Our customers tend orchards and inspect plant on soft, sloping ground, and carry crates and instruments there by hand.
We want to offer them a battery-driven tracked scissor lift platform. It carries goods, never people.

1. Volume and price: 60 a year; a middle-priced product.
2. Load: 100 kg on the deck, with its centre up to 300 mm from the deck's middle in any direction.
3. Deck: flat, at least 1,400 x 600 mm. At most 950 mm above ground when lowered and at least 1,500 mm when raised, reached within a minute.
4. Tilt: the deck tips forward by at least 12 degrees. Height and tilt hold with the power off.
5. Size: at most 1,900 mm long and 1,200 mm wide, to pass our customers' gates, with at least 140 mm clear under the belly.
6. Mass: 300 kg empty.
7. Travel: at least 4.5 km/h on the level. Loaded and lowered, it climbs 25 degrees for short stretches and stands there without power.
8. Ground pressure: under 15 kPa on average, loaded.
9. Raised work: stable with the ground up to 4 degrees out of level.
10. Power: 48 V, with 2,400 W rated for travel, like our other vehicles. Four hours of mixed work on a charge. The battery comes out without removing the lift.
11. Control: by radio, or by the customer's computer over CAN or RS232. A stop button on the machine takes the power off every drive.
12. Surroundings: rain, mud, dust and loose stones.
13. Maker: a small machine builder with sheet, tube, machining, welding and coating work in house or nearby. Foundries, forges, moulders, printers, heat treaters and electronics houses are within reach, as are the usual catalogue suppliers.

# The design

**What the slope and the raised load ask**

1. *Working mass.* The parts add up to about 344 kg, so I size everything for 444 kg loaded, not for the 300 kg target plus load. On 25 degrees each track pulls 444 x 9.81 x sin 25 / 2 = 920 N. About 160 kg rises with the lift: load, deck, upper frame and half the arms.

**A long deck on a low lift**

2. *One scissor stage.* Arms of 1,400 mm between pins open from 8 to 46 degrees and rise 800 mm. The deck goes from 862 to about 1,660 mm. Two stages would need arms of only 700 mm, but twice as many, and a closed base of 690 mm would leave the 1,570 mm deck overhanging 440 mm at each end.

3. *Starting from nearly flat.* The cylinder pushes from the front of the base on lugs whose eyes stand 42 mm above the inner arms' line. That gives a lever of 373 mm about the lower pivots, and 1,570 N x 1,386 / 373 = 5.8 kN. An eye on the arms' own line would have 284 mm and need 7.7 kN of the 8 kN available. At 10 mm/s the 450 mm stroke takes 45 s. Check valves hold the load. The cylinder has 5 mm to spare at each end, so the frame lands on four posts before the cylinder bottoms.

4. *Arms.* With the load at its worst permitted place, an outer arm carries 730 N at its end: 730 x 693 mm = 506 N m, or about 140 MPa at the centre hole of the 30 x 50 x 2 tube. S235 yields at 235.

5. *Tilt.* The deck hinges at the front. A self-locking screw actuator lifts it on a lever of 521 mm. With the load 300 mm behind the middle it needs (981 x 1,060 + 245 x 760) / 521 = 2.4 kN of its 6 kN. Its current limit stops it at 4.5 kN.

**Two drives in a hull 620 mm wide inside**

6. *Worm gearboxes.* A motor with brake and encoder is 246 mm long. Two of them in line with the sprockets would leave 128 mm for two gear units. Worm gearboxes let the motors lie along the side walls. The price is efficiency, about 82 %.

7. *Torque and speed.* Each 1,200 W motor gives 3.8 x 20 x 0.82 = 62 N m at the sprocket, 150 at peak. The slope asks 920 N x 0.0917 m = 84 N m plus rolling drag, so it is a short overload. 150 rpm x 8 teeth x 72 mm is 5.2 km/h.

8. *Standing still.* This worm does not lock itself. Each motor has a spring-applied brake of 6 N m, which gives 120 N m at the sprocket before gear friction helps.

9. *Sprocket bearings.* At peak torque the belt pulls the sprocket with about 4.7 kN. The outer 6206 takes 4.7 x 98 / 51 = 9 kN against a static rating of about 11. A separate housing outside the wall keeps this load off the gearbox.

**Keeping a belt on over stones**

10. *Rocking wheels.* Each 180 mm track runs on two fixed end wheels and two bogies that rock 13 degrees each way. Six fixed wheels would lift a whole side over each stone. Twin-dish wheels straddle the belt's guide horns.

11. *Sprung idler.* Peak torque in reverse loads the idler with 1,636 N x (1 + cos 40) = 2.9 kN. The spring is fitted at about 3.0 kN, with almost no margin. It should give way only to a stone, by up to 15 mm; whether it also holds still in the hardest reverse is to be tested, and if not, it needs a stronger spring. The slider's guide carries the sideways load, and the tension rod swings free in 24 mm holes.

**A hull that is both chassis and weatherproof box**

12. *Folded tub.* A 2 mm tub carries the track frames on three cross beams, whose undersides are 156 mm above ground. A tube chassis with separate panels would add mass where we have none to spare. The 1.6 mm lid sits on foam. Lift loads pass it through sleeves above and tapped bosses below.

13. *Getting in with the lift on.* Battery and electronics slide out through a door in the front wall. A floor hatch gives on motors, brake levers and panel nuts. The door's fan blows through the hull and out at the hatch.

14. *Cables.* The 48 V main lead is 35 mm2, through a 150 A breaker and a contactor. The stop button opens the circuits of contactor and brakes. Both lift cables plug into the lid. The tilt cable follows the left outer arm in spiral wrap, then turns back in a loop of 30 mm radius that opens as the arm swings.

**Making sixty a year**

- Sheet and plate parts: laser-cut, and folded where needed. No tooling to pay off.
- Lift frames, arms and beams: sawn S235 tube, channel and angle, MIG welded, then coated or painted.
- Pins and axles: turned C45. Bush and bearing seats in welded parts are finished after welding.
- Wheel dishes: spun, since 1,440 a year pay for a simple former but not for a press tool.
- Sprockets: laser-cut wear plate. Top rollers: turned nylon.
- Bought: tracks, gearboxes, brake motors, both actuators, battery, drivers, contactor, bearings, seals, connectors and fasteners.

**Assembly and service**

1. Weld and coat the chassis and lift frames. Set the rivet nuts.
2. Fit brake resistor and control panel while the hull is empty.
3. Fit gear motors, bearing housings and sprockets.
4. Fit tensioners, top rollers, end wheels and bogies, then lever the belts on with the idlers drawn back.
5. Slide in electronics and battery. Close door, hatch and lid.
6. Screw down the lift base with six M10 screws. Enter the outer arms, then fit cylinder, inner arms, upper frame and deck.
7. In service, two plugs and the six screws free the whole lift.

**Check against the brief**

- Volume and maker: met; no piece needs dedicated press or mould tooling, and the work is of the kinds that the maker has or can reach.
- Price: not costed; that has to be done before release.
- 100 kg, 300 mm off centre: met by calculation in the outer arms, 140 MPa against 235. The inner arms take the cylinder's push and bring the sideways moment down to the base; they have yet to be worked out, and need a thicker wall if they come near yield. The welds of the hanger that the tilt actuator pushes from are to be tested. I estimate 120 MPa there with the load central, 120 x 2.4 / 1.8 = 160 with it 300 mm behind, close to yield with it at the deck's rear edge, and above yield if a jam takes the actuator to its 4.5 kN limit. So the deck needs a load marking, and that limit may have to come down. Neither stops a crate at the rear edge from straining the hanger, so its joint with the upper cross must become at least twice as strong, by gussets or a thicker tube, for a little more mass: the central load pushes with 1.8 kN, so 4.5 kN would now give 120 x 4.5 / 1.8 = 300 MPa.
- Deck 1,570 x 712 mm against 1,400 x 600: met.
- Deck height 862 mm lowered (at most 950), about 1,660 raised (at least 1,500), in 45 s of the 60 allowed: met.
- Tilt 15 degrees, 12 asked: met. Holding without power: met, by check valves and screw.
- Length about 1,720 mm over stop button and front vent, width 1,046 over the axle ends, within 1,900 and 1,200: met.
- Belly clearance 156 mm under the cross beams, 140 asked: met. Only the running gear hangs lower, within the width of the belts but for axle ends that stand out by up to 13 mm.
- Mass 300 kg: **missed**, at about 344 kg. Steel weldments suit this volume and price, and the sheets are already thin. I know no cheap way to save 44 kg, so this is a question to the buyer: will 344 kg do, or is 314 kg at best worth a dearer deck and upper frame in aluminium, which would save at most 30 of their 45 kg?
- Speed 5.2 km/h against 4.5: met.
- Climbing 25 degrees: met as a short overload. Continuous climbing ends near 15 degrees; how long the motors bear 25 is to be tested.
- Standing on 25 degrees: met by the brakes, 120 N m against 84. Climbing and standing also need a grip of tan 25 = 0.47, which is to be tested on wet ground.
- Ground pressure: 4,356 N / (2 x 0.18 x 1.056 m2) = 11.5 kPa, under 15: met.
- Raised on 4 degrees: met. The loaded centre of mass is about 0.85 m up between tracks 840 mm apart, so it tips beyond 20 degrees. Past 5 degrees the controller allows only lowering.
- 48 V and 2 x 1,200 W: met.
- Four hours: to be tested. The 2.4 kWh battery allows 600 W on average; the draw of a mix agreed with the buyer has to be worked out first, and a larger pack fitted if it is higher.
- Battery out with the lift on: met, through the front door.
- Radio, CAN, RS232 and stop button: met in the hardware, by receiver, host socket and one contactor ahead of every drive.
- Rain, mud, dust and stones: seals and filters are in place; to be tested.

The model that follows still has the hanger's joint at its old strength and lacks the deck's load marking, and must not be released for building until that is mended. The mass awaits the buyer's answer, and nothing has been changed for it either.

design.py (build123d, millimetres) builds the pieces and their assembly, and ends with product, the parts list, where each made piece names the folder of its shop programs. Its other words: bodies: what moves as one, the first standing still; joins: how the copies of a body hold; joints: a tree, each at 0 in the pose drawn; stops: copies that meet at the end of a range; loops: pins that close a linkage; couples: gears, screws, belts and cables; rolls: how it runs on the floor; springs: their two ends; cables: drawn only; order: each copy with the way it comes from, and how far; show: about six seconds of the product at work; along: threaded on before the wire is fixed; bends: pressed aside as the other moves; carries: the load of its use; yearly: how many are made in a year; spec: the ratings, loads, sizes and flows of such a product; drives: what moves each axis; tools: tool points with their payload. Part 1 of 4:

FILE: design.py
"""Tracked scissor lift platform: a welded steel hull on two rubber tracks, with a scissor lift and a deck that pitches.
x is to the right, y forward (the idler end), z up. Sides are -1 (left) and 1 (right); ends are -1 (rear) and 1 (front)."""

import math

from build123d import *


SIDES = ENDS = (-1, 1)
LEAD_IN = 0.5  # chamfer on bores and shaft ends
WELD_PLAY = 0.2  # a hole over the boss that is welded into it

# Stock tubes: width, height, wall, corner radius
TUBE_20, TUBE_25, TUBE_30 = (20, 20, 1.5, 2), (25, 25, 1.5, 2), (30, 30, 2, 3)
TUBE_40, TUBE_50 = (40, 40, 2.5, 4), (50, 50, 3, 5)
FRAME_TUBE, ARM_TUBE, BEAM_TUBE = (30, 50, 2, 3), (30, 50, 2, 3), (40, 60, 2, 4)
SLIDER_TUBE, GUIDE_TUBE, BRACKET_TUBE = (40, 60, 3, 5), (50, 70, 4.5, 6), (40, 50, 4, 6)  # the slider runs greased in its guide, with 1 of play before coating
ANCHOR_TUBE, PITCH_TUBE = (40, 50, 3, 4), (50, 25, 3, 4)
HANGER_TUBE, UPPER_CROSS_TUBE = (40, 40, 5, 8), (50, 50, 4, 6)  # the pitch actuator pushes across their walls, which are thick for it
CLEAR = {3: 3.4, 4: 4.5, 5: 5.5, 6: 6.6, 8: 9, 10: 11, 20: 21}  # clearance holes by thread
PITCH = {3: 0.5, 4: 0.7, 5: 0.8, 6: 1, 8: 1.25, 10: 1.5, 16: 2, 20: 2.5}

# Hull
LID_L, LID_W, LID_TOP, LID_LIP, LID_T = 1665, 630, 480, 24, 1.6
HULL_X, HULL_Y, HULL_BOTTOM, HULL_T = 312, 828, 216, 2
LID_SEAL, LID_GAP = (12, 6), 4.2  # foam tape under the lid, and the gap that it fills
LID_UNDER = LID_TOP - LID_T
HULL_TOP, FLOOR, HULL_INSIDE = LID_UNDER - LID_GAP, HULL_BOTTOM + HULL_T, HULL_X - HULL_T
HULL_FLANGE, WALL_FLANGE = 45, 16  # turned in under the lid
CHIN_Z, CHIN_ANGLE, CHIN_L = 254, 33, 44  # the end walls slope in under this height
FLOOR_Y = HULL_Y - CHIN_L * math.sin(math.radians(CHIN_ANGLE)) - HULL_T * math.cos(math.radians(CHIN_ANGLE))
WALL_CORNER = 5  # cut off the end walls to clear the tub's bends
BEARER_TOP = HULL_TOP - 2 * HULL_T  # tubes that the lift is screwed to
LID_BOSS_D, LID_BOSS_L, LID_BOSS_TAP = 18, 42, 20
BEAM_Y = (-454, -14, 426)  # cross beams under the hull, which set the ground clearance
DOUBLER_T, DOUBLER_FRONT, DOUBLER_CHIN = 6, 70, (30, 44)  # reaches to floor, rear wall and lid bearer
LID_SOCKETS, HOST_AT, AERIAL_AT = ((-70, 660), (-150, 400)), (100, 798), (200, 798)  # places on the lid
ROUND_HOLE, AERIAL_HOLE, LID_PLUG_TOP = 16.2, 8.2, 44

# A door in the front wall gives on battery, fuses and electronics, a hatch in the floor on the panel's nuts, the motors and their brakes
DOOR_Z, DOORWAY, HATCH_Y, HATCH, OPENING_R = 355, (520, 132), -638, (320, 250), 8
COVER_T, COVER_RIM, SCREW_RIM, HATCH_SEAL = 2, 32, 20, (12, 3)  # a cover and its screws lie so far beyond the opening
RIVET_D, RIVET_HOLE, RIVET_HEAD, RIVET_WASHER = 9, 9.2, (13, 1.5), 0.5  # the holes are 9.04 once they are coated
COVER_GAP = RIVET_HEAD[1] + RIVET_WASHER  # a cover is drawn down onto the rivet nuts' heads
FAN, FAN_FLANGE, FAN_SCREWS, FAN_HOLE, FAN_RISE = (120, 38), 4, 105, 116, 3  # a 120 fan in the door blows over battery, drivers and motors, and out through the hatch
VENT_FOOT, VENT_HOOD, LOUVRES = (130, 3), (122, 16, 6), (9, 12, 7)  # size and thickness; diameter, height and thickness; count, pitch and width

# Control panel
PANEL_W, PANEL_H, PANEL_T, PANEL_Z = 444, 166, 2, 341
PANEL_SEAL, PANEL_GAP = 1.5, 1  # foam sheet, and the gap that it fills
PANEL_BACK = -HULL_Y - PANEL_GAP
PANEL_Y = PANEL_BACK - PANEL_T
OPENING_W, OPENING_H = 400, 116  # in the wall behind it
PANEL_STUDS, STUD_HOLE, STUD_COLLAR = [(s * x, e * 68) for x in (60, 180) for s in SIDES for e in ENDS], 6, 10  # all lie between the gearboxes
STOP_X, GAUGE_X, BREAKER_X, BUTTON_X, CHARGE_X = -158, -74, 0, 87, 168
STOP_TRAVEL = 5
STOP_HOLE, GAUGE_CUT, BREAKER_CUT, CHARGE_HOLE = 22.3, (58.4, 28.4), (37, 76), 22.5
BREAKER_DROP, BREAKER_SCREWS, CHARGE_SCREWS = 5, 88, 44

# Track: 180 x 72 x 48, rubber on steel cores
TRACK_X, TRACK_W, TRACK_PITCH, TRACK_LINKS = 420, 180, 72, 48
CARCASS, LUG_H, HORN_H, EDGE_TAPER = 16, 14, 22, (25, 3)
SINK = 1  # the wheels press into the rubber
CORD_DEPTH = 6  # the pitch line, above the wheels
WINDOW, WINDOW_BEVEL = (42, 22), 4  # between two cores, for a tooth; its mouth widens toward the tread
LUG_FOOT = ((-22, -89), (8, -89), (8, -56), (31, -50), (31, -27), (12, -15), (-22, -15), (-22, -50))  # along, across
LUG_TOP = ((-14, -84), (0, -84), (0, -50), (23, -44), (23, -33), (8, -24), (-14, -24), (-14, -50))
LUG_SKEW = 8  # the two lugs of a link are set off along the track by twice this
LUG_GROOVES, GROOVE = (7, 7.5, -54), (2.4, 1.2)  # count, pitch and middle across the track; width and depth
HORN_FOOT, HORN_TOP, HORN_X = (28, 14), (12, 7), 20
TEETH, SPROCKET_T, SPROCKET_Y, SPROCKET_Z = 8, 15, -701, 292
SPROCKET_ROOT = TEETH * TRACK_PITCH / (2 * math.pi) - CORD_DEPTH
TOOTH_H, TOOTH_FOOT, TOOTH_TIP = 16, 32, 16

# Track frames and wheels
FRAME_Y, FRAME_L, FRAME_W, FRAME_TOP, FRAME_T = -14, 1136, 150, 222, 3
SKIRT_BOTTOM, NOTCH_TOP, LOBE_BOTTOM = 58, 138, 94
SKIRT = ((105, NOTCH_TOP), (160, LOBE_BOTTOM), (216, LOBE_BOTTOM), (262, NOTCH_TOP), (305, NOTCH_TOP), (398, SKIRT_BOTTOM), (FRAME_L / 2, SKIRT_BOTTOM))  # from the middle outward
NOTCH_R, LOBE_R, SKIRT_END_R, IDLER_NOTCH = 35, 50, 25, (24, 32)
WEB_CORNER = 8  # cut off the frames' webs to clear bend and seam
WHEEL_D, DISH_T, DISH_R, DISH_AT, HUB_W, HUB_D, HUB_BORE = 140, 2.5, 6, 30, 108, 50, 38
WHEEL_Z = LUG_H + CARCASS + WHEEL_D / 2
END_WHEEL, BOGIE_AT, BOGIE_BASE, BOGIE_Z = 528, 188, 96, 144
BOGIE_W, ROCKER_T, ROCKER_R, ROCKER_END_R, BOGIE_TUBE_D, BOGIE_TUBE_BORE = 140, 5, 28, 21, 36, 26
AXLE_D, AXLE_HOLE, SLIDE_PLAY = 20, 20.3, 0.02
FRAME_THREAD, BOGIE_THREAD, STUB_THREAD = (20, 29, 16.4, 4), (16, 30, 13, 3), (16, 25, 13, 3)  # size, length with the relief, the relief's diameter and length
SPACER_D, SPACER_BORE, COLLAR_D, COLLAR_LEAD_IN = 26, 20.2, 30, 1
WHEEL_FLOAT, FORK_EASE = 0.4, 0.25  # a wheel's end play between its spacers' collars; and the gap on each side of them, which the axle's nuts draw shut
WHEEL_BEARING, ROLLER_BEARING, DRIVE_BEARING = (25, 30.2, 42, 9), (20, 27, 42, 12), (30, 40, 62, 16)  # 6905, 6004 and 6206: bore, inner ring, outside, width
BOGIE_BUSH, ARM_BUSH, ROLLER_BUSH = (25, 28, 16.5, 35), (16, 18, 12, 24), (16, 18, 20, 0)  # bore, outside, length, flange
RUNNING_PLAY, HUB_PRESS = 0.04, 0.02  # the hubs' bearing seats are N7
WASHER_M8, WASHER_M16, WASHER_M20 = (8.4, 16, 1.6), (17.5, 30, 8), (21, 37, 3)  # the thick one reaches under the whole skirt, and stops the bogie
BOGIE_ARM = math.hypot(BOGIE_BASE, BOGIE_Z - WHEEL_Z)
BOGIE_SWING = math.degrees(math.asin((BOGIE_Z - WHEEL_Z) / BOGIE_ARM) - math.asin((BOGIE_Z - NOTCH_TOP + WASHER_M16[1] / 2) / BOGIE_ARM))

# Idler and tensioner
IDLER_Y, IDLER_Z, IDLER_D, IDLER_T = 654, 257, 200, 12
IDLER_HOLES = (6, 46, 61)  # count, diameter, radius
IDLER_CLEAR = 10  # between the idler's rim and the fork's plate
CHEEK_L, CHEEK_H, CHEEK_T, CHEEK_NOSE, CHEEK_RIB, CHEEK_POCKET = IDLER_D / 2 + IDLER_CLEAR, 64, 12, 22, 6, 6
FORK_PLATE_T, SLIDER_L, SLIDER_END_T = 8, 198, 12
FORK_Y = IDLER_Y - CHEEK_L - FORK_PLATE_T
SLIDER_END_Y = FORK_Y - SLIDER_L - SLIDER_END_T
GUIDE_Y, GUIDE_L = 332, 140
WEB_Y = (*BEAM_Y, GUIDE_Y + 20)  # a web in line with each cross beam, and one under the guide's rear end, which the idler prises up
ROD_D, ROD_L, ROD_IN = 20, 300, 16
ROD_HOLE = 24  # in bracket and stop sleeve: the rod swings free as the slider takes up its play, so that the guide alone carries the idler
BRACKET_Y, BRACKET_H, BRACKET_SIDE_HOLE, FOOT_T = 149, 62, 8, 6
BRACKET_FOOT, BRACKET_SCREWS = (96, 80), (72, 36)
SPRING_D, SPRING_WIRE, SPRING_COILS, SPRING_L, SPRING_FREE, IDLER_TRAVEL = 46, 9, 8, 114, 132, 15  # 3.0 kN fitted, against 2.9 at peak torque; 5.4 kN at the stop, 9 short of solid
SPRING_Y = BRACKET_Y + BRACKET_TUBE[0] / 2
SEAT_D, SEAT_T, STOP_SLEEVE_D = 48, 4, 27
TOP_ROLLER_Y, TOP_ROLLER_Z, TOP_ROLLER_D, TOP_ROLLER_W, TOP_ROLLER_AT = -112, 321, 106, 36, 40  # a second roller, inboard of the post, keeps the belt level
POST_H, POST_FOOT, POST_CORNER, POST_SCREWS, POST_DRAIN = 110, (50, 150), 10, 114, (8, 20)  # the horns pass 14 over the post; the drain's diameter and height

# Track drive: lengths along the sprocket's axis count from the hull's middle
GEAR_RATIO, GEAR_CENTRES, GEAR_HALF, GEAR_INPUT, GEAR_SPIGOT, GEAR_PCD, GEAR_TAP, GEAR_BORE = 20, 63, 51.5, 95, 80, 95, 14, 25  # NMRV 063
GEAR_X = HULL_INSIDE - DOUBLER_T - GEAR_HALF
MOTOR_FRAME, MOTOR_L, MOTOR_FLANGE_T, MOTOR_SPIGOT, MOTOR_PCD, MOTOR_SHAFT = 110, 175, 12, 95, 130, 19
BRAKE_D, BRAKE_L, BRAKE_LEVER, BRAKE_SOCKET, ENCODER_D, ENCODER_L = 103, 43, 110, 57, 80, 28  # lever and socket stand so far from the axis
BRAKE_END = MOTOR_L + BRAKE_L
HOUSING_SPIGOT_L, HOUSING_FLANGE_D, HOUSING_FLANGE_T, HOUSING_D, HOUSING_END, HOUSING_LIP = 5, 116, 10, 76, 391, (54, 2.5)
INNER_BEARING_X, OUTER_BEARING_X = 314, 365
HUB_X = OUTER_BEARING_X + DRIVE_BEARING[3]
SHAFT_START, SHAFT_END, SHAFT_COLLAR, SHAFT_TAP = 236, 429, (36, 5), 24
JOURNAL_D, HUB_SEAT_D = DRIVE_BEARING[0] + 0.01, DRIVE_BEARING[0] - SLIDE_PLAY  # k5 for the bearings, a slide fit for the hub
SEAL, HOUSING_SPACER = (45, 62, 7), (61.8, 56)
SPROCKET_PILOT, SPROCKET_PCD, SPROCKET_FLANGE = 45, 66, (86, 12)
KEY, KEY_DEPTH, HUB_KEY_DEPTH, KEY_X = (40, 8, 7), 4, 3.3, (275, 405)  # DIN 6885 A
END_WASHER = (44, 5)

# Lift
LIFT_Y, BASE_X, CHANNEL = 780, 295, (55, 40, 3)
CROSS_Y = LIFT_Y - FRAME_TUBE[0] / 2  # middle of the frames' end tubes
BASE_GAP = 3  # under the base's end tubes
BASE_TOP = LID_TOP + BASE_GAP + FRAME_TUBE[1]
BASE_SCREWS, SLEEVE_D, POST_X = (-195, 0, 195), 16, 150
ANCHOR_L = 380
ARM_L, ARM_RISE, PIVOT_Y, PIVOT_Z, INNER_X, OUTER_X = 1400, 200, -706, 507, 200, 235
ARM_ANGLE = math.degrees(math.asin(ARM_RISE / ARM_L))
ARM_SPAN = ARM_L * math.cos(math.radians(ARM_ANGLE))
BOSS_D, BOSS_L, PIN_D, PIN_HEAD, PIN_FLATS, PIN_LEAD_IN, LUG_HOLE = 26, 32, 16, (28, 4), 22, 1.5, 16.3
EYE_D, ARM_SHORT = ARM_TUBE[1], 12  # the round ends of the arms, and how far from their middles the notched tube ends
FORK_GAP, LUG_T, LUG_R, LUG_REACH = 35, 6, 22, 30
BASE_LUG_REACH = LIFT_Y - FRAME_TUBE[0] + PIVOT_Y
PIVOT_GRIP, CENTRE_GRIP = FORK_GAP + 2 * LUG_T, OUTER_X - INNER_X + FORK_GAP
CLIP_16, CLIP_10 = (15.2, 3.7, 2.2, 1.7, 3.4, 3.3), (9.6, 3.3, 1.8, 1.5, 3, 2.4)  # DIN 471: groove, lug, back, hole, lug width, gap
CLIP_PLAY, CLIP_SLOT, CLIP_EDGE, FORK_PLAY = 0.2, 1.1, 2.7, 0.8  # a welded fork may come out that much wider
BORE_CLIP = (65, 2, 2.15)  # DIN 472 62: groove, thickness, slot
STUB_COLLAR, ROLLER_W, LOWER_ROLLER_D, UPPER_ROLLER_D = 14, 20, 48, 62
THRUST_TUBE_AT, INNER_TIE_AT = 760, 1300  # cross tubes, along the inner arms from their pinned ends
THRUST_DOUBLER_L = 330  # an open-ended tube on the thrust tube's front
LIFT_EYE = (830, 42)  # the cylinder's pin, along and above the inner arms
LIFT_STROKE, CYLINDER_D, CYLINDER_ROD, PUMP_OFF, PUMP_D, PUMP_AT = 450, 50, 28, 84, 64, (135, 290, 335)
LIFT_OVERRUN = 5  # the cylinder's spare stroke beyond each end switch, so that the lift lands on its posts
UPPER_X, UPPER_BOTTOM = 276, 742
UPPER_TOP = UPPER_BOTTOM + FRAME_TUBE[1]
RAIL, RAIL_Y, RAIL_L, LUG_PLATE = (63, 40, 4), 145, 585, (68, 50, 5)
KEEPER_X, KEEPER_T, KEEPER_RIM, KEEPER_SLOT, KEEPER_RUN = 222, 4, 13, 26.6, (-420, 4)  # keeps the upper frame on its rollers; the slot runs past both ends of their travel
KEEPER_SCREWS, KEEPER_TAB = ((-458, 15), (42, 15)), (16, 24, 8)  # from the stub of the lowered lift
DECK_L, DECK_W, DECK_TOP, DECK_LIP, DECK_T = 1570, 712, 862, 28, 1.5
DECK_UNDER = DECK_TOP - DECK_T - TUBE_25[1]
SPACER_X, OUTER_BEARER_X, BEARER_L = 157, 320, 1562
HINGE_Y, HINGE_Z = 760, UPPER_TOP + LUG_REACH  # the deck's hinge
HINGE_BLOCK, HINGE_PIN_HEAD = (40, 30), (20, 4)  # the head passes under the deck's lip
HANGER_Y, HANGER_L, PITCH_ANGLE = -115, 110, 15
PITCH_FOOT_Z, FOOT_TAB_REACH, PITCH_HEAD_Y = 660, 58, -536  # the pitch actuator's pins
TAB_R, TAB_FOOT, TAB_PIN_D, TAB_HOLE, TAB_PIN_HEAD = 10, 32, 10, 10.3, (16, 3)
TIES_AT, WRAP_FROM, WRAP_TO, WRAP_D, WRAP_PITCH = (135, 565, 865, 1285), 110, 1300, 9, 26  # along the left outer arm
SERVICE_LOOP_AT, SERVICE_LOOP_R = 70, 30  # the pitch cable turns back in a loop that opens with this arm's upper pivot; its bend starts so far along the arm
PITCH_SLACK = (-105, -165, 720)  # the middle of its slack between the last clamp and the actuator

# Battery (left) and electronics (right) slide in through the door, on plates of one size, and are screwed down at the front
BAY_X, BAY_Y, BAY_Z = 130, 538, DOOR_Z - DOORWAY[1] / 2  # a plate's middle, and the top of the beams under it
PLATE, PLATE_SCREW_X, PLATE_SCREW_Y = (240, 540, 6), 95, 258
PLATE_SCREWS = [(s * PLATE_SCREW_X, PLATE_SCREW_Y) for s in SIDES]
BAY_GUIDE, BAY_GUIDE_L, BAY_PLAY = (10, 10, 1.5), 580, 1  # channel: height, width, wall
BATTERY_STOP, BAY_END = (25, 25, 3, 100), BAY_Y - PLATE[1] / 2 - 0.5
BAY_BEAM_Y = (BAY_END - TUBE_25[0] / 2, BAY_Y + PLATE_SCREW_Y)
PLATE_UNDER = BAY_Z + BAY_GUIDE[2]
PLATE_TOP = PLATE_UNDER + PLATE[2]
BATTERY, BATTERY_SOLE, BATTERY_FRONT, BATTERY_HANDLE = (220, 500, 114), 6.5, 233, (120, 38, 12, 90)  # handles: width, reach, bar, height
BATTERY_SOCKET, BATTERY_SOCKET_Z, BATTERY_PLUG_L, BATTERY_NOSE, BATTERY_POLES = (80, 32, 56), 40, 54, (24, 20, 50), 25  # SB175, mated sideways on the pack's front
RESISTOR, RESISTOR_AT, RESISTOR_SCREWS, RESISTOR_FOOT, RESISTOR_SOCKET = (60, 296, 30), (245, 40), 320, 3, 120  # takes the braking energy that the pack refuses
FLOOR_BOSS_D, FLOOR_BOSS_PILOT, FLOOR_BOSS_L, FLOOR_BOSS_TAP = 20, 12, 22, 16
FOOT_EAR = 4  # thickness of the units' feet
UNITS = {  # middle on the plate, and the spacing of the screws
    "Track driver": ((0, -190), (176, 100)), "Contactor": ((80, -50), (0, 70)), "Fuse block": ((-80, 185), (0, 84)), "Switched fuse block": ((-25, 185), (0, 84)),
    "Converter": ((-66, -50), (0, 116)), "Actuator driver": ((14, -50), (0, 106)), "Receiver": ((55, 205), (76, 0)), "Tilt sensor": ((55, 155), (60, 0))}
CLAMP, FLOOR_CLAMP, CLAMP_BASE = (19, 10), (50, 13), 2  # the room in a cable clamp, and the thickness of its base
LANE_X, FLOOR_CLAMP_Y = 150, (0, -160, -370)  # three rows of clamps on the floor
FRAME_CLAMP_Z, FRAME_CLAMP_Y, FRAME_CLAMP_X = UPPER_TOP - 17, (-550, -380, -210), -170  # clamps inside the upper frame
BOARD, BOARD_AT, BOARD_SCREWS, STANDOFF_L = (160, 90, 1.6), (0, 75), (150, 80), 10
PLUGS = {"left brake": (-63, -34), "right brake": (-51, -34), "supply": (-29, -34), "stop": (-7, -34), "coil": (15, -34), "track driver": (43, -34), "tilt sensor": (60, -34),
         "actuator driver": (69, 0), "receiver": (57, 34), "host": (29, 34), "fan": (-42, 34), "precharge": (-62, 34)}  # on the board

X, Y, Z = Vector(1, 0, 0), Vector(0, 1, 0), Vector(0, 0, 1)
UP = (Align.CENTER, Align.CENTER, Align.MIN)


def on_arm(along, above, angle=ARM_ANGLE):
    """y and z of a point of the inner arms."""
    c, s = math.cos(math.radians(angle)), math.sin(math.radians(angle))
    return PIVOT_Y + along * c - above * s, PIVOT_Z + along * s + above * c


def pitched(angle):
    """y and z of the pitch actuator's upper pin, with the deck's rear raised by that angle."""
    c, s, y, z = math.cos(math.radians(angle)), math.sin(math.radians(angle)), PITCH_HEAD[0] - HINGE_Y, PITCH_HEAD[1] - HINGE_Z
    return HINGE_Y + y * c + z * s, HINGE_Z - y * s + z * c


def slope(foot, head):
    return math.degrees(math.atan2(head[1] - foot[1], foot[0] - head[0]))


LIFT_FOOT, LIFT_HEAD = (LIFT_Y - FRAME_TUBE[0] - ANCHOR_TUBE[0] - LUG_REACH, BASE_TOP - FRAME_TUBE[1] / 2), on_arm(*LIFT_EYE)
LIFT_CLOSED = math.dist(LIFT_FOOT, LIFT_HEAD)
PITCH_FOOT, PITCH_HEAD = (HANGER_Y - HANGER_TUBE[0] / 2 - FOOT_TAB_REACH, PITCH_FOOT_Z), (PITCH_HEAD_Y, DECK_UNDER - LUG_REACH)
PITCH_CLOSED = math.dist(PITCH_FOOT, PITCH_HEAD)
PITCH_STROKE = math.dist(PITCH_FOOT, pitched(PITCH_ANGLE)) - PITCH_CLOSED


def eye_angle(length):
    """The angle at the lower pivot between the cylinder's two pins."""
    a, b = math.hypot(*LIFT_EYE), math.dist((PIVOT_Y, PIVOT_Z), LIFT_FOOT)
    return math.degrees(math.acos((a * a + b * b - length * length) / (2 * a * b)))


ARM_SWING = eye_angle(LIFT_CLOSED + LIFT_STROKE) - eye_angle(LIFT_CLOSED)  # opens the scissor to 1000 between its pins


def grid(wide, long):
    """Two or four places about the origin."""
    return sorted({(s * wide / 2, e * long / 2) for s in SIDES for e in ENDS})


def circle(diameter, number=4, start=45):
    return [(diameter / 2 * math.cos(a), diameter / 2 * math.sin(a)) for a in (math.radians(start + k * 360 / number) for k in range(number))]


def tapped(size, top, depth):
    """Rows of a blind tapped hole that goes down from top."""
    return (size, top - depth, top), (size - PITCH[size], top - depth - 2.5 * PITCH[size], top)


def stepped(*rows):
    """Half section of a round piece about z, from rows of (diameter, from, to)."""
    with BuildSketch(Plane.XZ) as half:
        for diameter, start, end in rows:
            with Locations((0, start)):
                Rectangle(diameter / 2, end - start, align=(Align.MIN, Align.MIN))
    return half.sketch


def rims(part, *rings):
    """The circular edges of a round piece at these (diameter, z)."""
    return [e for e in part.edges().filter_by(GeomType.CIRCLE) if any(abs(2 * e.radius - d) + (e.arc_center - Vector(0, 0, z)).length < 1e-4 for d, z in rings)]


def tube_section(size, z=0):
    wide, high, wall, radius = size
    with BuildSketch(Plane.XY.offset(z)) as section:
        RectangleRounded(wide, high, radius)
        RectangleRounded(wide - 2 * wall, high - 2 * wall, radius - wall, mode=Mode.SUBTRACT)
    return section.sketch


def folded(points, thickness, plane, inside=1):
    """Section of a folded sheet through these corners of its middle line; each bend has an inside radius of so many thicknesses."""
    points = [Vector(p) for p in points]
    ways = [(b - a).normalized() for a, b in zip(points, points[1:])]
    turns = [a.cross(b).Z for a, b in zip(ways, ways[1:])]
    across = [Z.cross(a + b) / (1 + a.dot(b)) * thickness / 2 for a, b in zip(ways[:1] + ways, ways + ways[-1:])]
    with BuildSketch(plane) as section:
        with BuildLine():
            for side in SIDES:
                FilletPolyline(*[p + n * side for p, n in zip(points, across)], radius=[thickness * (inside + (turn * side < 0)) for turn in turns])
            for k in (0, -1):
                Line(points[k] - across[k], points[k] + across[k])
        make_face()
    return section.sketch


def tangents(wheels):
    """For wheels (u, v, radius) in anticlockwise order: the direction in which a belt leaves each for the next."""
    return [math.atan2(b[1] - a[1], b[0] - a[0]) + math.asin((a[2] - b[2]) / math.dist(a[:2], b[:2])) for a, b in zip(wheels, wheels[1:] + wheels[:1])]


def on_wheel(wheel, heading, more=0):
    return wheel[0] + (wheel[2] + more) * math.sin(heading), wheel[1] - (wheel[2] + more) * math.cos(heading)


def wrapped(wheels, more=0, plane=Plane.XY):
    """The face inside a belt round these wheels; a wheel of radius 0 is a corner."""
    leaves = tangents(wheels)
    with BuildSketch(plane) as face:
        with BuildLine():
            for k, wheel in enumerate(wheels):
                turn = (leaves[k] - leaves[k - 1]) % math.tau
                if wheel[2] + more:
                    ThreePointArc(*[on_wheel(wheel, leaves[k - 1] + turn * f, more) for f in (0, 0.5, 1)])
                Line(on_wheel(wheel, leaves[k], more), on_wheel(wheels[(k + 1) % len(wheels)], leaves[k], more))
        make_face()
    return face.sketch


def sawn(size, length):
    """A square-cut length of tube, from z = 0."""
    with BuildPart() as tube:
        extrude(tube_section(size), length)
    return tube.part


def channel(size, length):
    """A square-cut length of channel about z = 0, with its back on y = 0."""
    high, wide, wall = size
    with BuildPart() as bar:
        with BuildSketch():
            Rectangle(high, wide, align=(Align.CENTER, Align.MIN))
            with Locations((0, wall)):
                Rectangle(high - 2 * wall, wide, align=(Align.CENTER, Align.MIN), mode=Mode.SUBTRACT)
        extrude(amount=length / 2, both=True)
    return bar.part


def mitred(size, half, across):
    """A frame's tube, 2 x half long on its -x side and shorter by across at each end of the other."""
    with BuildPart() as tube:
        extrude(tube_section(size), half, both=True)
        for end in ENDS:
            split(bisect_by=Plane((-size[0] / 2, 0, end * half), z_dir=(across, 0, end * size[0])), keep=Keep.BOTTOM)
    return tube.part


def ring(outside, bore, length, edge=LEAD_IN):
    """A plain sleeve or washer, from z = 0."""
    with BuildPart() as sleeve:
        Cylinder(outside / 2, length, align=UP)
        Hole(bore / 2)
        if edge:
            chamfer(sleeve.edges().filter_by(GeomType.CIRCLE), edge)
    return sleeve.part


def foot_plate(size, holes, thickness, corner, screw):
    with BuildPart() as plate:
        with BuildSketch():
            RectangleRounded(*size, corner)
            with Locations(*holes):
                Circle(CLEAR[screw] / 2, mode=Mode.SUBTRACT)
        extrude(amount=thickness)
    return plate.part


def pan(wide, long, lip, thickness):
    """A sheet with four edges turned down; its top is z = 0, and the long edges lap over the short ones."""
    bend, middle = 2 * thickness, thickness / 2
    with BuildPart() as sheet:
        for span, run, plane in ((wide, long, Plane.XZ), (long, wide, Plane.YZ)):
            edge = span / 2 - middle
            extrude(folded([(-edge, -lip), (-edge, -middle), (edge, -middle), (edge, -lip)], thickness, plane), run / 2 - bend, both=True)
        with Locations((0, 0, -lip)):
            with GridLocations(wide - thickness, 0, 2, 1):
                Box(thickness, long, lip - bend, align=UP)
            with GridLocations(0, long - thickness, 1, 2):
                Box(wide - 2 * (thickness + WELD_PLAY), thickness, lip - bend, align=UP)
    return sheet.part


# ---- Hull ----

def rim_screws(opening, each):
    """The screws round an opening: so many along each long side, and one in the middle of each short side."""
    x, y = [size / 2 + SCREW_RIM for size in opening]
    return [(x * (2 * k / (each - 1) - 1), e * y) for e in ENDS for k in range(each)] + [(s * x, 0) for s in SIDES]


HATCH_SCREWS, DOOR_SCREWS, FAN_AT = rim_screws(HATCH, 3), rim_screws(DOORWAY, 4), (-BAY_X, FAN_RISE)  # the door is seen from outside
FLOOR_BOSSES = [(RESISTOR_AT[0] + x, RESISTOR_AT[1] + y) for x, y in grid(0, RESISTOR_SCREWS)]


def tub_line():
    side, low, high, tip = HULL_X - HULL_T / 2, HULL_BOTTOM + HULL_T / 2, HULL_TOP - HULL_T / 2, HULL_X - HULL_FLANGE
    return [(-tip, high), (-side, high), (-side, low), (side, low), (side, high), (tip, high)]


def make_hull_tub():
    with BuildPart() as tub:
        extrude(folded(tub_line(), HULL_T, Plane.XZ), HULL_Y, both=True)
        with BuildSketch(Plane.XY.offset(HULL_BOTTOM)):
            with Locations((0, HATCH_Y)):
                RectangleRounded(*HATCH, OPENING_R)
                with Locations(*HATCH_SCREWS):
                    Circle(RIVET_HOLE / 2)
            with Locations(*FLOOR_BOSSES):
                Circle((FLOOR_BOSS_PILOT + WELD_PLAY) / 2)
        extrude(amount=HULL_T, mode=Mode.SUBTRACT)
        with BuildSketch(Plane.YZ):
            Polygon(*tub_chin(), (HULL_Y, HULL_BOTTOM), (FLOOR_Y, HULL_BOTTOM), align=None)
            mirror(about=Plane.YZ)
            with Locations((SPROCKET_Y, SPROCKET_Z)):
                Circle(GEAR_SPIGOT / 2 + 0.5)
                with Locations(*circle(GEAR_PCD)):
                    Circle(CLEAR[8] / 2)
        extrude(amount=HULL_X, both=True, mode=Mode.SUBTRACT)
    return tub.part


def tub_chin():
    """The lower corner of a side wall, in y and z."""
    knee = HULL_BOTTOM + 2 * HULL_T
    return [(FLOOR_Y, knee), (HULL_Y - (CHIN_Z - knee) * math.tan(math.radians(CHIN_ANGLE)), knee), (HULL_Y, CHIN_Z)]


def wall_line():
    a = math.radians(CHIN_ANGLE)
    down, inward = Vector(-math.sin(a), -math.cos(a)), Vector(-math.cos(a), math.sin(a))
    tip = Vector(0, CHIN_Z) + down * CHIN_L + inward * HULL_T / 2
    return [(-WALL_FLANGE, HULL_TOP - HULL_T / 2), (-HULL_T / 2, HULL_TOP - HULL_T / 2), (-HULL_T / 2, CHIN_Z + HULL_T / 2 * math.tan(a / 2)), (tip.X, tip.Y)]


def end_wall(z, opening, holes, diameter):
    """Its outer face is y = 0, with the hull on its -y side; the opening and the holes round it lie about the height z."""
    with BuildPart() as wall:
        extrude(folded(wall_line(), HULL_T, Plane.YZ), HULL_INSIDE, both=True)
        with Locations(*[(s * HULL_INSIDE, 0, HULL_TOP - 2 * HULL_T) for s in SIDES]):  # its flange lies between those of the tub
            Box(2 * (HULL_FLANGE - HULL_T + WELD_PLAY), 2 * WALL_FLANGE, 2 * HULL_T, align=UP, mode=Mode.SUBTRACT)
        chamfer([e for e in wall.edges() if abs(e.length - HULL_T) < 1e-3 and e.center().Z < CHIN_Z - CHIN_L / 2], WALL_CORNER)
        with BuildSketch(Plane.XZ):
            with Locations((0, z)):
                RectangleRounded(*opening, OPENING_R)
                with Locations(*holes):
                    Circle(diameter / 2)
        extrude(amount=HULL_T, mode=Mode.SUBTRACT)
    return wall.part


def make_front_wall():
    return end_wall(DOOR_Z, DOORWAY, DOOR_SCREWS, RIVET_HOLE)


def make_rear_wall():
    return end_wall(PANEL_Z, (OPENING_W, OPENING_H), PANEL_STUDS, STUD_HOLE)


def make_gearbox_doubler():
    """About the sprocket's axis, with x forward."""
    rear, low, high = HULL_T - HULL_Y - SPROCKET_Y, FLOOR + HULL_T - SPROCKET_Z, BEARER_TOP - TUBE_30[1] - SPROCKET_Z
    with BuildPart() as plate:
        with BuildSketch():
            Polygon((rear, high), (rear, low + DOUBLER_CHIN[1]), (rear + DOUBLER_CHIN[0], low), (DOUBLER_FRONT, low), (DOUBLER_FRONT, DOUBLER_FRONT), (0, high), align=None)
            Circle(GEAR_SPIGOT / 2, mode=Mode.SUBTRACT)
            with Locations(*circle(GEAR_PCD)):
                Circle(CLEAR[8] / 2, mode=Mode.SUBTRACT)
        extrude(amount=DOUBLER_T)
    return plate.part


def make_lid_bearer():
    with BuildPart() as tube:
        extrude(tube_section(TUBE_30), HULL_INSIDE, both=True)
        with Locations(*[Location((0, 0, z), (90, 0, 0)) for z in BASE_SCREWS]):
            Hole((LID_BOSS_D + WELD_PLAY) / 2)
    return tube.part


def make_lid_boss():
    """Tapped blind, so that no water runs down its thread."""
    with BuildPart() as boss:
        Cylinder(LID_BOSS_D / 2, LID_BOSS_L, align=UP)
        revolve(stepped(*tapped(10, LID_BOSS_L, LID_BOSS_TAP)), Axis.Z, mode=Mode.SUBTRACT)
        chamfer(rims(boss, (LID_BOSS_D, 0), (LID_BOSS_D, LID_BOSS_L), (10, LID_BOSS_L)), LEAD_IN)
    return boss.part


def cover(opening, screws, vent):
    """A flat cover with the holes for a vent at that place."""
    with BuildPart() as sheet:
        add(foot_plate([size + 2 * COVER_RIM for size in opening], screws, COVER_T, 12, 6))
        with Locations(vent):
            Hole(FAN_HOLE / 2)
            with Locations(*grid(FAN_SCREWS, FAN_SCREWS)):
                Hole(CLEAR[4] / 2)
    return sheet.part


def make_hatch_cover():
    return cover(HATCH, HATCH_SCREWS, (0, 0))


def make_bay_door():
    return cover(DOORWAY, DOOR_SCREWS, FAN_AT)


def make_bay_beam():
    """The front one takes a rivet nut for each screw of the plates; in the rear one the holes are vents."""
    with BuildPart() as tube:
        extrude(tube_section(TUBE_25), HULL_INSIDE, both=True)
        with Locations(*[Location((0, 0, s * BAY_X + x), (-90, 0, 0)) for s in SIDES for x, _ in PLATE_SCREWS]):
            Cylinder(RIVET_HOLE / 2, TUBE_25[1], align=UP, mode=Mode.SUBTRACT)
    return tube.part


def make_bay_guide():
    return channel(BAY_GUIDE, BAY_GUIDE_L)


def make_floor_boss():
    """Welded all round to the floor, whose top is z = 0, with its pilot in a hole."""
    with BuildPart() as boss:
        revolve(stepped((FLOOR_BOSS_PILOT, -HULL_T, 0), (FLOOR_BOSS_D, 0, FLOOR_BOSS_L)), Axis.Z)
        revolve(stepped(*tapped(6, FLOOR_BOSS_L, FLOOR_BOSS_TAP)), Axis.Z, mode=Mode.SUBTRACT)
        chamfer(rims(boss, (FLOOR_BOSS_PILOT, -HULL_T), (FLOOR_BOSS_D, FLOOR_BOSS_L), (6, FLOOR_BOSS_L)), LEAD_IN)
    return boss.part


def make_cross_beam():
    return sawn(BEAM_TUBE, 2 * TRACK_X - FRAME_W)


def lid_holes():
    """(x, y, diameter)"""
    return [*[(x, e * CROSS_Y, CLEAR[10]) for x in BASE_SCREWS for e in ENDS], *[(*p, ROUND_HOLE) for p in (*LID_SOCKETS, HOST_AT)], (*AERIAL_AT, AERIAL_HOLE)]


def make_lid():
    with BuildPart() as lid:
        add(pan(LID_W, LID_L, LID_LIP, LID_T))
        for x, y, diameter in lid_holes():
            with Locations((x, y)):
                Hole(diameter / 2)
    return lid.part


def make_control_panel():
    """Seen from outside; its front is z = 0."""
    with BuildPart() as panel:
        with BuildSketch():
            RectangleRounded(PANEL_W, PANEL_H, 2)
            for x, diameter in ((STOP_X, STOP_HOLE), (BUTTON_X, ROUND_HOLE), (CHARGE_X, CHARGE_HOLE), *[(CHARGE_X + s * CHARGE_SCREWS / 2, CLEAR[3]) for s in SIDES]):
                with Locations((x, 0)):
                    Circle(diameter / 2, mode=Mode.SUBTRACT)
            with Locations((GAUGE_X, 0)):
                Rectangle(*GAUGE_CUT, mode=Mode.SUBTRACT)
            with Locations((BREAKER_X, -BREAKER_DROP)):
                Rectangle(*BREAKER_CUT, mode=Mode.SUBTRACT)
                with GridLocations(0, BREAKER_SCREWS, 1, 2):
                    Circle(CLEAR[4] / 2, mode=Mode.SUBTRACT)
        extrude(amount=-PANEL_T)
    return panel.part


def make_panel_gasket():
    with BuildPart() as gasket:
        with BuildSketch():
            RectangleRounded(PANEL_W - 2, PANEL_H - 2, 2)
            RectangleRounded(OPENING_W, OPENING_H, OPENING_R, mode=Mode.SUBTRACT)
            with Locations(*PANEL_STUDS):
                Circle(STUD_COLLAR / 2 + 0.5, mode=Mode.SUBTRACT)
        extrude(amount=PANEL_SEAL)
    return gasket.part


def make_battery_stop():
    wide, high, wall, length = BATTERY_STOP
    with BuildPart() as angle:
        with BuildSketch():
            Polygon((0, 0), (wide, 0), (wide, wall), (wall, wall), (wall, high), (0, high), align=None)
        extrude(amount=length / 2, both=True)
    return angle.part


def unit_screws():
    return [(x + u, y + v) for (x, y), spacing in UNITS.values() for u, v in grid(*spacing)]


def board_screws():
    return [(BOARD_AT[0] + u, BOARD_AT[1] + v) for u, v in grid(*BOARD_SCREWS)]


def make_electronics_plate():
    with BuildPart() as plate:
        add(foot_plate(PLATE[:2], PLATE_SCREWS, PLATE[2], 8, 6))
        with Locations(*unit_screws()):
            Hole(4 / 2)  # tapped M4
        with Locations(*board_screws()):
            Hole(3 / 2)  # tapped M3
    return plate.part


def make_controller_board():
    with BuildPart() as board:
        with BuildSketch():
            RectangleRounded(*BOARD[:2], 3)
            with Locations(*grid(*BOARD_SCREWS)):
                Circle(3.2 / 2, mode=Mode.SUBTRACT)
        extrude(amount=BOARD[2])
    return board.part


# ---- Running gear ----

def skirt_outline(top=FRAME_TOP):
    """A skirt in y and z."""
    with BuildSketch() as skirt:
        Polygon(*SKIRT, (FRAME_L / 2, top), (-FRAME_L / 2, top), *[(-y, z) for y, z in reversed(SKIRT)], align=None)
        fillet([v for v in skirt.vertices() if v.Y == SKIRT_BOTTOM and abs(v.X) == FRAME_L / 2], SKIRT_END_R)
        for radius, corners in ((NOTCH_R, [p for p in SKIRT if p[1] == NOTCH_TOP]), (LOBE_R, [p for p in SKIRT[:-1] if p[1] < NOTCH_TOP])):
            fillet([v for v in skirt.vertices() if any(math.dist((abs(v.X), v.Y), p) < 0.01 for p in corners)], radius)
        with Locations(*[(e * y, z) for e in ENDS for y, z in ((END_WHEEL, WHEEL_Z), (BOGIE_AT, BOGIE_Z))]):
            Circle(AXLE_HOLE / 2, mode=Mode.SUBTRACT)
    return skirt.sketch


def frame_screws():
    """The screws of the spring bracket and of the roller post, from the track's middle line and the hull's middle."""
    return [(x, BRACKET_Y + y) for x, y in grid(*BRACKET_SCREWS)] + [(x, TOP_ROLLER_Y + y) for x, y in grid(0, POST_SCREWS)]


def frame_line(side):
    """Outer skirt and top, which reaches to the hull; x counts from the track's middle line."""
    skirt, top = side * (FRAME_W - FRAME_T) / 2, FRAME_TOP - FRAME_T / 2
    return [(skirt, SKIRT_BOTTOM), (skirt, top), (side * (HULL_X - TRACK_X), top)]


def make_left_frame():
    with BuildPart() as frame:
        extrude(folded(frame_line(-1), FRAME_T, Plane.XZ), FRAME_L / 2, both=True)
        extrude(Plane.YZ * skirt_outline(), FRAME_W, both=True, mode=Mode.INTERSECT)
        with Locations(*[(x, y - FRAME_Y, FRAME_TOP) for x, y in frame_screws()]):
            Hole(CLEAR[8] / 2)
        with BuildSketch(Plane.XY.offset(FRAME_TOP)):  # room for the idler as it gives way
            with Locations((0, FRAME_L / 2)):
                RectangleRounded(IDLER_NOTCH[0], 2 * IDLER_NOTCH[1], 4)
        extrude(amount=-FRAME_T, mode=Mode.SUBTRACT)
    return frame.part


def make_right_frame():
    with BuildPart() as frame:
        add(mirror(make_left_frame(), about=Plane.YZ, mode=Mode.PRIVATE))
    return frame.part


def make_inner_skirt():
    with BuildPart() as skirt:
        extrude(skirt_outline(FRAME_TOP - FRAME_T), FRAME_T, dir=Z)
    return skirt.part


def make_frame_web():
    """Stands under a track frame's top, from the inner skirt to the outer one"""
    with BuildPart() as web:
        with BuildSketch() as outline:
            Rectangle(FRAME_W - 2 * FRAME_T, FRAME_TOP - FRAME_T - (HULL_BOTTOM - BEAM_TUBE[1]), align=(Align.CENTER, Align.MIN))
            chamfer(outline.vertices().group_by(Axis.Y)[-1], WEB_CORNER)
        extrude(amount=FRAME_T)
    return web.part


def bearing_hub(outside, width, bearing, edge, tight):
    """A hub with a seat for that bearing at each end."""
    seat, deep, half = bearing[2] - tight, bearing[3], width / 2
    with BuildPart() as hub:
        Cylinder(outside / 2, width)
        revolve(stepped((seat, -half, deep - half), (HUB_BORE, -half, half), (seat, half - deep, half)), Axis.Z, mode=Mode.SUBTRACT)
        chamfer(rims(hub, (seat, -half), (seat, half)), LEAD_IN)
        chamfer(rims(hub, (outside, -half), (outside, half)), edge)
    return hub.part


def make_wheel_hub():
    return bearing_hub(HUB_D, HUB_W, WHEEL_BEARING, 1, HUB_PRESS)


def make_top_roller():
    return bearing_hub(TOP_ROLLER_D, TOP_ROLLER_W, ROLLER_BEARING, 2, tight=0.1)  # the shoulder between the clamped bearings keeps it on when the nylon swells


def make_wheel_dish():
    middle = (WHEEL_D - DISH_T) / 2
    with BuildPart() as dish:
        revolve(folded([((HUB_D + WELD_PLAY) / 2, DISH_T / 2), (middle, DISH_T / 2), (middle, HUB_W / 2 - DISH_AT)], DISH_T, Plane.XZ, DISH_R / DISH_T), Axis.Z)
    return dish.part


def make_idler_disc():
    number, diameter, radius = IDLER_HOLES
    with BuildPart() as disc:
        with BuildSketch():
            Circle(IDLER_D / 2)
            Circle((HUB_D + WELD_PLAY) / 2, mode=Mode.SUBTRACT)
            with PolarLocations(radius, number):
                Circle(diameter / 2, mode=Mode.SUBTRACT)
        extrude(amount=IDLER_T)
    return disc.part


def axle(width, size, length, relief, run_out):
    """A through axle for a fork of this outside width, threaded at both ends."""
    body, end = width / 2 - 1, width / 2 - 1 + length
    with BuildPart() as shaft:
        revolve(stepped((AXLE_D - SLIDE_PLAY, 0, body), (relief, body, body + run_out), (size, body + run_out, end)), Axis.Z)
        chamfer(rims(shaft, (size, end)), 1.5)
        mirror(about=Plane.XY)
    return shaft.part


def make_frame_axle():
    return axle(FRAME_W, *FRAME_THREAD)


def make_bogie_axle():
    return axle(BOGIE_W, *BOGIE_THREAD)


def half_fork(width, cheek):
    """From a wheel's middle to the face of its spacer, in a fork of this outside width."""
    return width / 2 - cheek - FORK_EASE


END_REACH, BOGIE_REACH, IDLER_REACH = half_fork(FRAME_W, FRAME_T), half_fork(BOGIE_W, ROCKER_T), half_fork(BOGIE_W, CHEEK_T)

def wheel_spacer(reach):
    """A collar, whose outer face is z = 0, on a sleeve that goes through a bearing. The two of a wheel meet in its middle, and take the nuts' load past the bearings."""
    journal, collar = WHEEL_BEARING[0] - RUNNING_PLAY, reach - (HUB_W + WHEEL_FLOAT) / 2
    with BuildPart() as spacer:
        revolve(stepped((COLLAR_D, 0, collar), (journal, collar, reach)), Axis.Z)
        Hole(SPACER_BORE / 2)
        chamfer(rims(spacer, (COLLAR_D, 0)), COLLAR_LEAD_IN)
        chamfer(rims(spacer, (journal, reach), (SPACER_BORE, 0), (SPACER_BORE, reach)), LEAD_IN)
    return spacer.part


def make_end_wheel_spacer():
    return wheel_spacer(END_REACH)


def make_bogie_spacer():
    return wheel_spacer(BOGIE_REACH)


def make_idler_spacer():
    return wheel_spacer(IDLER_REACH)


def make_roller_spacer():
    return ring(SPACER_D, SPACER_BORE, TOP_ROLLER_W - 2 * ROLLER_BEARING[3])


def make_rocker():
    """About its pivot."""
    drop = WHEEL_Z - BOGIE_Z
    with BuildPart() as plate:
        extrude(wrapped([(-BOGIE_BASE, drop, ROCKER_END_R), (BOGIE_BASE, drop, ROCKER_END_R), (0, 0, ROCKER_R)]), ROCKER_T, dir=Z)
        Hole((BOGIE_TUBE_D + WELD_PLAY) / 2)
        with Locations(*[(e * BOGIE_BASE, drop) for e in ENDS]):
            Hole(AXLE_HOLE / 2)
    return plate.part


def make_bogie_tube():
    seat, deep = BOGIE_BUSH[1:3]
    with BuildPart() as tube:
        Cylinder(BOGIE_TUBE_D / 2, BOGIE_W, align=UP)
        revolve(stepped((seat, 0, deep), (BOGIE_TUBE_BORE, 0, BOGIE_W), (seat, BOGIE_W - deep, BOGIE_W)), Axis.Z, mode=Mode.SUBTRACT)
        chamfer(rims(tube, *[(d, z) for d in (seat, BOGIE_TUBE_D) for z in (0, BOGIE_W)]), LEAD_IN)
    return tube.part


def make_bogie_sleeve():
    return ring(BOGIE_BUSH[0] - RUNNING_PLAY, SPACER_BORE, 2 * END_REACH)


def cheek_outline(inset=0):
    half = CHEEK_H / 2 - inset
    return wrapped([(0, 0, CHEEK_NOSE - inset), (inset - CHEEK_L, half, 0), (inset - CHEEK_L, -half, 0)])


def cheek_pocket():
    with BuildSketch() as pocket:
        add(cheek_outline(CHEEK_RIB))
        Circle(CHEEK_NOSE, mode=Mode.SUBTRACT)
        fillet(pocket.vertices(), 4.5)
    return pocket.sketch


def make_fork_cheek():
    """About the idler's axle, with the pocket up."""
    with BuildPart() as cheek:
        extrude(cheek_outline(), CHEEK_T, dir=Z)
        extrude(Plane.XY.offset(CHEEK_T) * cheek_pocket(), CHEEK_POCKET, dir=-Z, mode=Mode.SUBTRACT)
        Hole(AXLE_HOLE / 2)
    return cheek.part


def make_fork_plate():
    return foot_plate((BOGIE_W, CHEEK_H), [(0, 0)], FORK_PLATE_T, 1, 8)  # the hole vents the slider


def make_slider():
    return sawn(SLIDER_TUBE, SLIDER_L)


def make_slider_end():
    with BuildPart() as plate:
        with BuildSketch():
            RectangleRounded(*SLIDER_TUBE[:2], SLIDER_TUBE[3])
        extrude(amount=SLIDER_END_T)
        Hole(ROD_D / 2)  # tapped M20
    return plate.part


def make_slider_guide():
    return sawn(GUIDE_TUBE, GUIDE_L)


def make_spring_bracket():
    with BuildPart() as tube:
        extrude(tube_section(BRACKET_TUBE), BRACKET_H)
        for turn, diameter in (((0, 90, 0), ROD_HOLE), ((90, 0, 0), BRACKET_SIDE_HOLE)):
            with Locations(Location((0, 0, IDLER_Z - FRAME_TOP - FOOT_T), turn)):
                Hole(diameter / 2)
    return tube.part


def make_bracket_foot():
    return foot_plate(BRACKET_FOOT, grid(*BRACKET_SCREWS), FOOT_T, 10, 8)


def make_stop_sleeve():
    return ring(STOP_SLEEVE_D, ROD_HOLE, SPRING_L - IDLER_TRAVEL, 0)  # guides the spring and ends its travel


def make_spring_seat():
    return ring(SEAT_D, CLEAR[20], SEAT_T, 0)


def make_track_spring():
    return ring(SPRING_D, SPRING_D - 2 * SPRING_WIRE, SPRING_L, 0)


def make_roller_post():
    with BuildPart() as tube:
        extrude(tube_section(TUBE_40), POST_H)
        with Locations(Location((0, 0, TOP_ROLLER_Z - FRAME_TOP - FOOT_T), (0, 90, 0))):
            Hole((SPACER_D + WELD_PLAY) / 2)
        with Locations(Location((0, 0, POST_DRAIN[1]), (90, 0, 0))):
            Cylinder(POST_DRAIN[0] / 2, TUBE_40[1], align=UP, mode=Mode.SUBTRACT)
    return tube.part


def make_post_foot():
    with BuildPart() as plate:
        with BuildSketch() as outline:
            Rectangle(*POST_FOOT)
            chamfer(outline.vertices(), POST_CORNER)
            with Locations(*grid(0, POST_SCREWS)):
                Circle(CLEAR[8] / 2, mode=Mode.SUBTRACT)
        extrude(amount=FOOT_T)
    return plate.part


def make_roller_stub():
    """It goes through the post, whose middle is z = 0, and carries a roller on each side."""
    size, length, relief, run_out = STUB_THREAD
    journal, seat = AXLE_D - RUNNING_PLAY, TOP_ROLLER_AT + TOP_ROLLER_W - run_out - 1
    end = seat + length + 1
    with BuildPart() as stub:
        revolve(stepped((SPACER_D, 0, TOP_ROLLER_AT), (journal, TOP_ROLLER_AT, seat), (relief, seat, seat + run_out), (size, seat + run_out, end)), Axis.Z)
        chamfer(rims(stub, (journal, seat)), LEAD_IN)
        chamfer(rims(stub, (size, end)), 1.5)
        mirror(about=Plane.XY)
    return stub.part


# ---- Track drive; z counts outward from the hull's middle ----

def make_bearing_housing():
    start, seat, spigot = HULL_X - HOUSING_SPIGOT_L, DRIVE_BEARING[2], GEAR_SPIGOT - RUNNING_PLAY
    with BuildPart() as housing:
        revolve(stepped((spigot, start, HULL_X), (HOUSING_FLANGE_D, HULL_X, HULL_X + HOUSING_FLANGE_T), (HOUSING_D, start, HOUSING_END)), Axis.Z)
        revolve(stepped((seat, start, HUB_X), (BORE_CLIP[0], INNER_BEARING_X - BORE_CLIP[2], INNER_BEARING_X), (HOUSING_LIP[0], start, HOUSING_END), (SEAL[1], HUB_X + HOUSING_LIP[1], HOUSING_END)), Axis.Z, mode=Mode.SUBTRACT)
        chamfer(rims(housing, (spigot, start), (seat, start), (SEAL[1], HOUSING_END), (HOUSING_D, HOUSING_END), (HOUSING_FLANGE_D, HULL_X), (HOUSING_FLANGE_D, HULL_X + HOUSING_FLANGE_T)), LEAD_IN)
        with Locations(*circle(GEAR_PCD)):
            Cylinder(CLEAR[8] / 2, HOUSING_END, align=UP, mode=Mode.SUBTRACT)
    return housing.part


def make_drive_shaft():
    collar, stem = INNER_BEARING_X - SHAFT_COLLAR[1], GEAR_BORE - SLIDE_PLAY
    with BuildPart() as shaft:
        revolve(stepped((stem, SHAFT_START, collar), (SHAFT_COLLAR[0], collar, INNER_BEARING_X), (JOURNAL_D, INNER_BEARING_X, HUB_X), (HUB_SEAT_D, HUB_X, SHAFT_END)), Axis.Z)
        chamfer(rims(shaft, (stem, SHAFT_START), (HUB_SEAT_D, SHAFT_END)), 1)
        revolve(stepped(*tapped(10, SHAFT_END, SHAFT_TAP)), Axis.Z, mode=Mode.SUBTRACT)
        chamfer(rims(shaft, (10, SHAFT_END)), LEAD_IN)
        for z, diameter in zip(KEY_X, (GEAR_BORE, DRIVE_BEARING[0])):
            with BuildSketch(Plane((diameter / 2 - KEY_DEPTH, 0, z), x_dir=Z, z_dir=X)):
                SlotOverall(*KEY[:2])
            extrude(amount=KEY[2], mode=Mode.SUBTRACT)
    return shaft.part


def make_shaft_spacer():
    return ring(SHAFT_COLLAR[0] + 2, DRIVE_BEARING[0] + 0.2, OUTER_BEARING_X - INNER_BEARING_X - DRIVE_BEARING[3])


def make_housing_spacer():
    return ring(*HOUSING_SPACER, OUTER_BEARING_X - INNER_BEARING_X - DRIVE_BEARING[3])


def make_sprocket_hub():
    face, end, bore = TRACK_X - SPROCKET_T / 2, SHAFT_END + 1, DRIVE_BEARING[0]
    with BuildPart() as hub:
        revolve(stepped((SEAL[0], HUB_X, face), (SPROCKET_FLANGE[0], face - SPROCKET_FLANGE[1], face), (SPROCKET_PILOT, face, end)), Axis.Z)
        revolve(stepped((bore, HUB_X, end)), Axis.Z, mode=Mode.SUBTRACT)
        chamfer(rims(hub, (SEAL[0], HUB_X), (SPROCKET_PILOT, end), (bore, HUB_X), (bore, end), (SPROCKET_FLANGE[0], face), (SPROCKET_FLANGE[0], face - SPROCKET_FLANGE[1])), LEAD_IN)
        Box(bore / 2 + HUB_KEY_DEPTH, KEY[1], end, align=(Align.MIN, Align.CENTER, Align.MIN), mode=Mode.SUBTRACT)
        with Locations(*circle(SPROCKET_PCD)):
            Cylinder(10 / 2, end, align=UP, mode=Mode.SUBTRACT)  # tapped M10
    return hub.part


def make_sprocket():
    foot, tip = math.sqrt(SPROCKET_ROOT**2 - TOOTH_FOOT**2 / 4), SPROCKET_ROOT + TOOTH_H
    with BuildPart() as wheel:
        with BuildSketch() as outline:
            Circle(SPROCKET_ROOT)
            with PolarLocations(0, TEETH, start_angle=180 / TEETH):
                Polygon((foot, -TOOTH_FOOT / 2), (tip, -TOOTH_TIP / 2), (tip, TOOTH_TIP / 2), (foot, TOOTH_FOOT / 2), (0, 0), align=None)
            fillet([v for v in outline.vertices() if min(abs(math.hypot(v.X, v.Y) - r) for r in (math.hypot(tip, TOOTH_TIP / 2), SPROCKET_ROOT)) < 0.01], 4)
            Circle(SPROCKET_PILOT / 2 + 0.15, mode=Mode.SUBTRACT)
            with Locations(*circle(SPROCKET_PCD)):
                Circle(CLEAR[10] / 2, mode=Mode.SUBTRACT)
        extrude(amount=SPROCKET_T)
    return wheel.part


def make_end_washer():
    return ring(END_WASHER[0], CLEAR[10], END_WASHER[1], 0)


# ---- Lift ----

def make_base_channel():
    with BuildPart() as bar:
        add(channel(CHANNEL, 2 * LIFT_Y))
        for end in ENDS:
            split(bisect_by=Plane((0, 0, end * LIFT_Y), z_dir=(0, FRAME_TUBE[0], end * CHANNEL[1])), keep=Keep.BOTTOM)
    return bar.part


def make_base_end():
    with BuildPart() as tube:
        add(mitred(FRAME_TUBE, BASE_X, CHANNEL[1]))
        with Locations(*[Location((0, 0, z), (90, 0, 0)) for z in BASE_SCREWS]):
            Hole(CLEAR[10] / 2)
            Cylinder((SLEEVE_D + WELD_PLAY) / 2, FRAME_TUBE[1], align=UP, mode=Mode.SUBTRACT)  # the lower wall takes a sleeve
    return tube.part


def make_screw_sleeve():
    return ring(SLEEVE_D, CLEAR[10], BASE_GAP + FRAME_TUBE[1] - FRAME_TUBE[2], 0)  # keeps the screw from crushing the tube


def make_rest_post():
    return sawn(TUBE_30, UPPER_BOTTOM - BASE_TOP)


def make_anchor_beam():
    return sawn(ANCHOR_TUBE, ANCHOR_L)


def lug(reach, radius=LUG_R, foot=2 * LUG_R, hole=LUG_HOLE):
    """About its pin; its foot lies at x = -reach."""
    with BuildPart() as plate:
        extrude(wrapped([(0, 0, radius), (-reach, foot / 2, 0), (-reach, -foot / 2, 0)]), LUG_T / 2, both=True)
        Hole(hole / 2)
    return plate.part


def make_pivot_lug():
    return lug(LUG_REACH)


def make_base_lug():
    return lug(BASE_LUG_REACH)


def make_foot_tab():
    return lug(FOOT_TAB_REACH, TAB_R, TAB_FOOT, TAB_HOLE)


def make_head_tab():
    return lug(LUG_REACH, TAB_R, PITCH_TUBE[0] - 2 * PITCH_TUBE[2], TAB_HOLE)  # its foot reaches to the rib's side walls


def make_thrust_lug():
    """About the middle of the thrust tube; it saddles that and its doubler."""
    half, eye = TUBE_50[0] / 2, (LIFT_EYE[0] - THRUST_TUBE_AT, LIFT_EYE[1])
    with BuildPart() as plate:
        extrude(wrapped([(*eye, LUG_R), (5 - half, half + 8, 0), (5 - half, 5 - half, 0), (half + FRAME_TUBE[0] + 8, 5 - half, 0)]), LUG_T / 2, both=True)
        with Locations((FRAME_TUBE[0] / 2, 0)):
            Box(2 * half + FRAME_TUBE[0], 2 * half, LUG_T, mode=Mode.SUBTRACT)
        with Locations(eye):
            Hole(LUG_HOLE / 2)
    return plate.part


def arm_holes():
    """(along the arm, diameter): the notch for the eye, the hole for the centre boss, the notch for the roller's stub."""
    return [(0, EYE_D), (ARM_L / 2, BOSS_D + WELD_PLAY), (ARM_L, EYE_D)]


def make_scissor_arm():
    """Along z from its pinned end; the pins lie along x."""
    with BuildPart() as arm:
        extrude(tube_section(ARM_TUBE, ARM_SHORT), ARM_L - 2 * ARM_SHORT)
        for along, diameter in arm_holes():
            with Locations(Location((0, 0, along), (0, 90, 0))):
                Hole(diameter / 2)
    return arm.part


def make_arm_eye():
    return ring(EYE_D, ARM_BUSH[1], BOSS_L)


def make_pivot_boss():
    return ring(BOSS_D, ARM_BUSH[1], BOSS_L)


def make_pin_boss():
    return ring(BOSS_D, PIN_D, FORK_GAP)


def make_thrust_tube():
    return sawn(TUBE_50, 2 * INNER_X - ARM_TUBE[0])


def make_thrust_doubler():
    return sawn(FRAME_TUBE, THRUST_DOUBLER_L)


def make_inner_tie():
    return sawn(TUBE_30, 2 * INNER_X - ARM_TUBE[0])


def clip_end(diameter, groove, start, grip):
    """Rows of a journal that ends in a circlip's groove."""
    at = start + grip + CLIP_PLAY
    return [(diameter - RUNNING_PLAY, start, at), (groove, at, at + CLIP_SLOT), (diameter - RUNNING_PLAY, at + CLIP_SLOT, at + CLIP_SLOT + CLIP_EDGE)]


def pin(diameter, head, groove, grip, flats=0):
    """Its head's underside is z = 0."""
    rows = clip_end(diameter, groove, 0, grip)
    with BuildPart() as part:
        revolve(stepped((head[0], -head[1], 0), *rows), Axis.Z)
        chamfer(rims(part, (head[0], -head[1])), 0.8)
        chamfer(rims(part, rows[-1][::2]), PIN_LEAD_IN)
        if flats:
            with GridLocations(flats + head[0], 0, 2, 1):
                Box(head[0], head[0], 2 * head[1], mode=Mode.SUBTRACT)
    return part.part


def make_pivot_pin():
    return pin(PIN_D, PIN_HEAD, CLIP_16[0], PIVOT_GRIP + FORK_PLAY, PIN_FLATS)
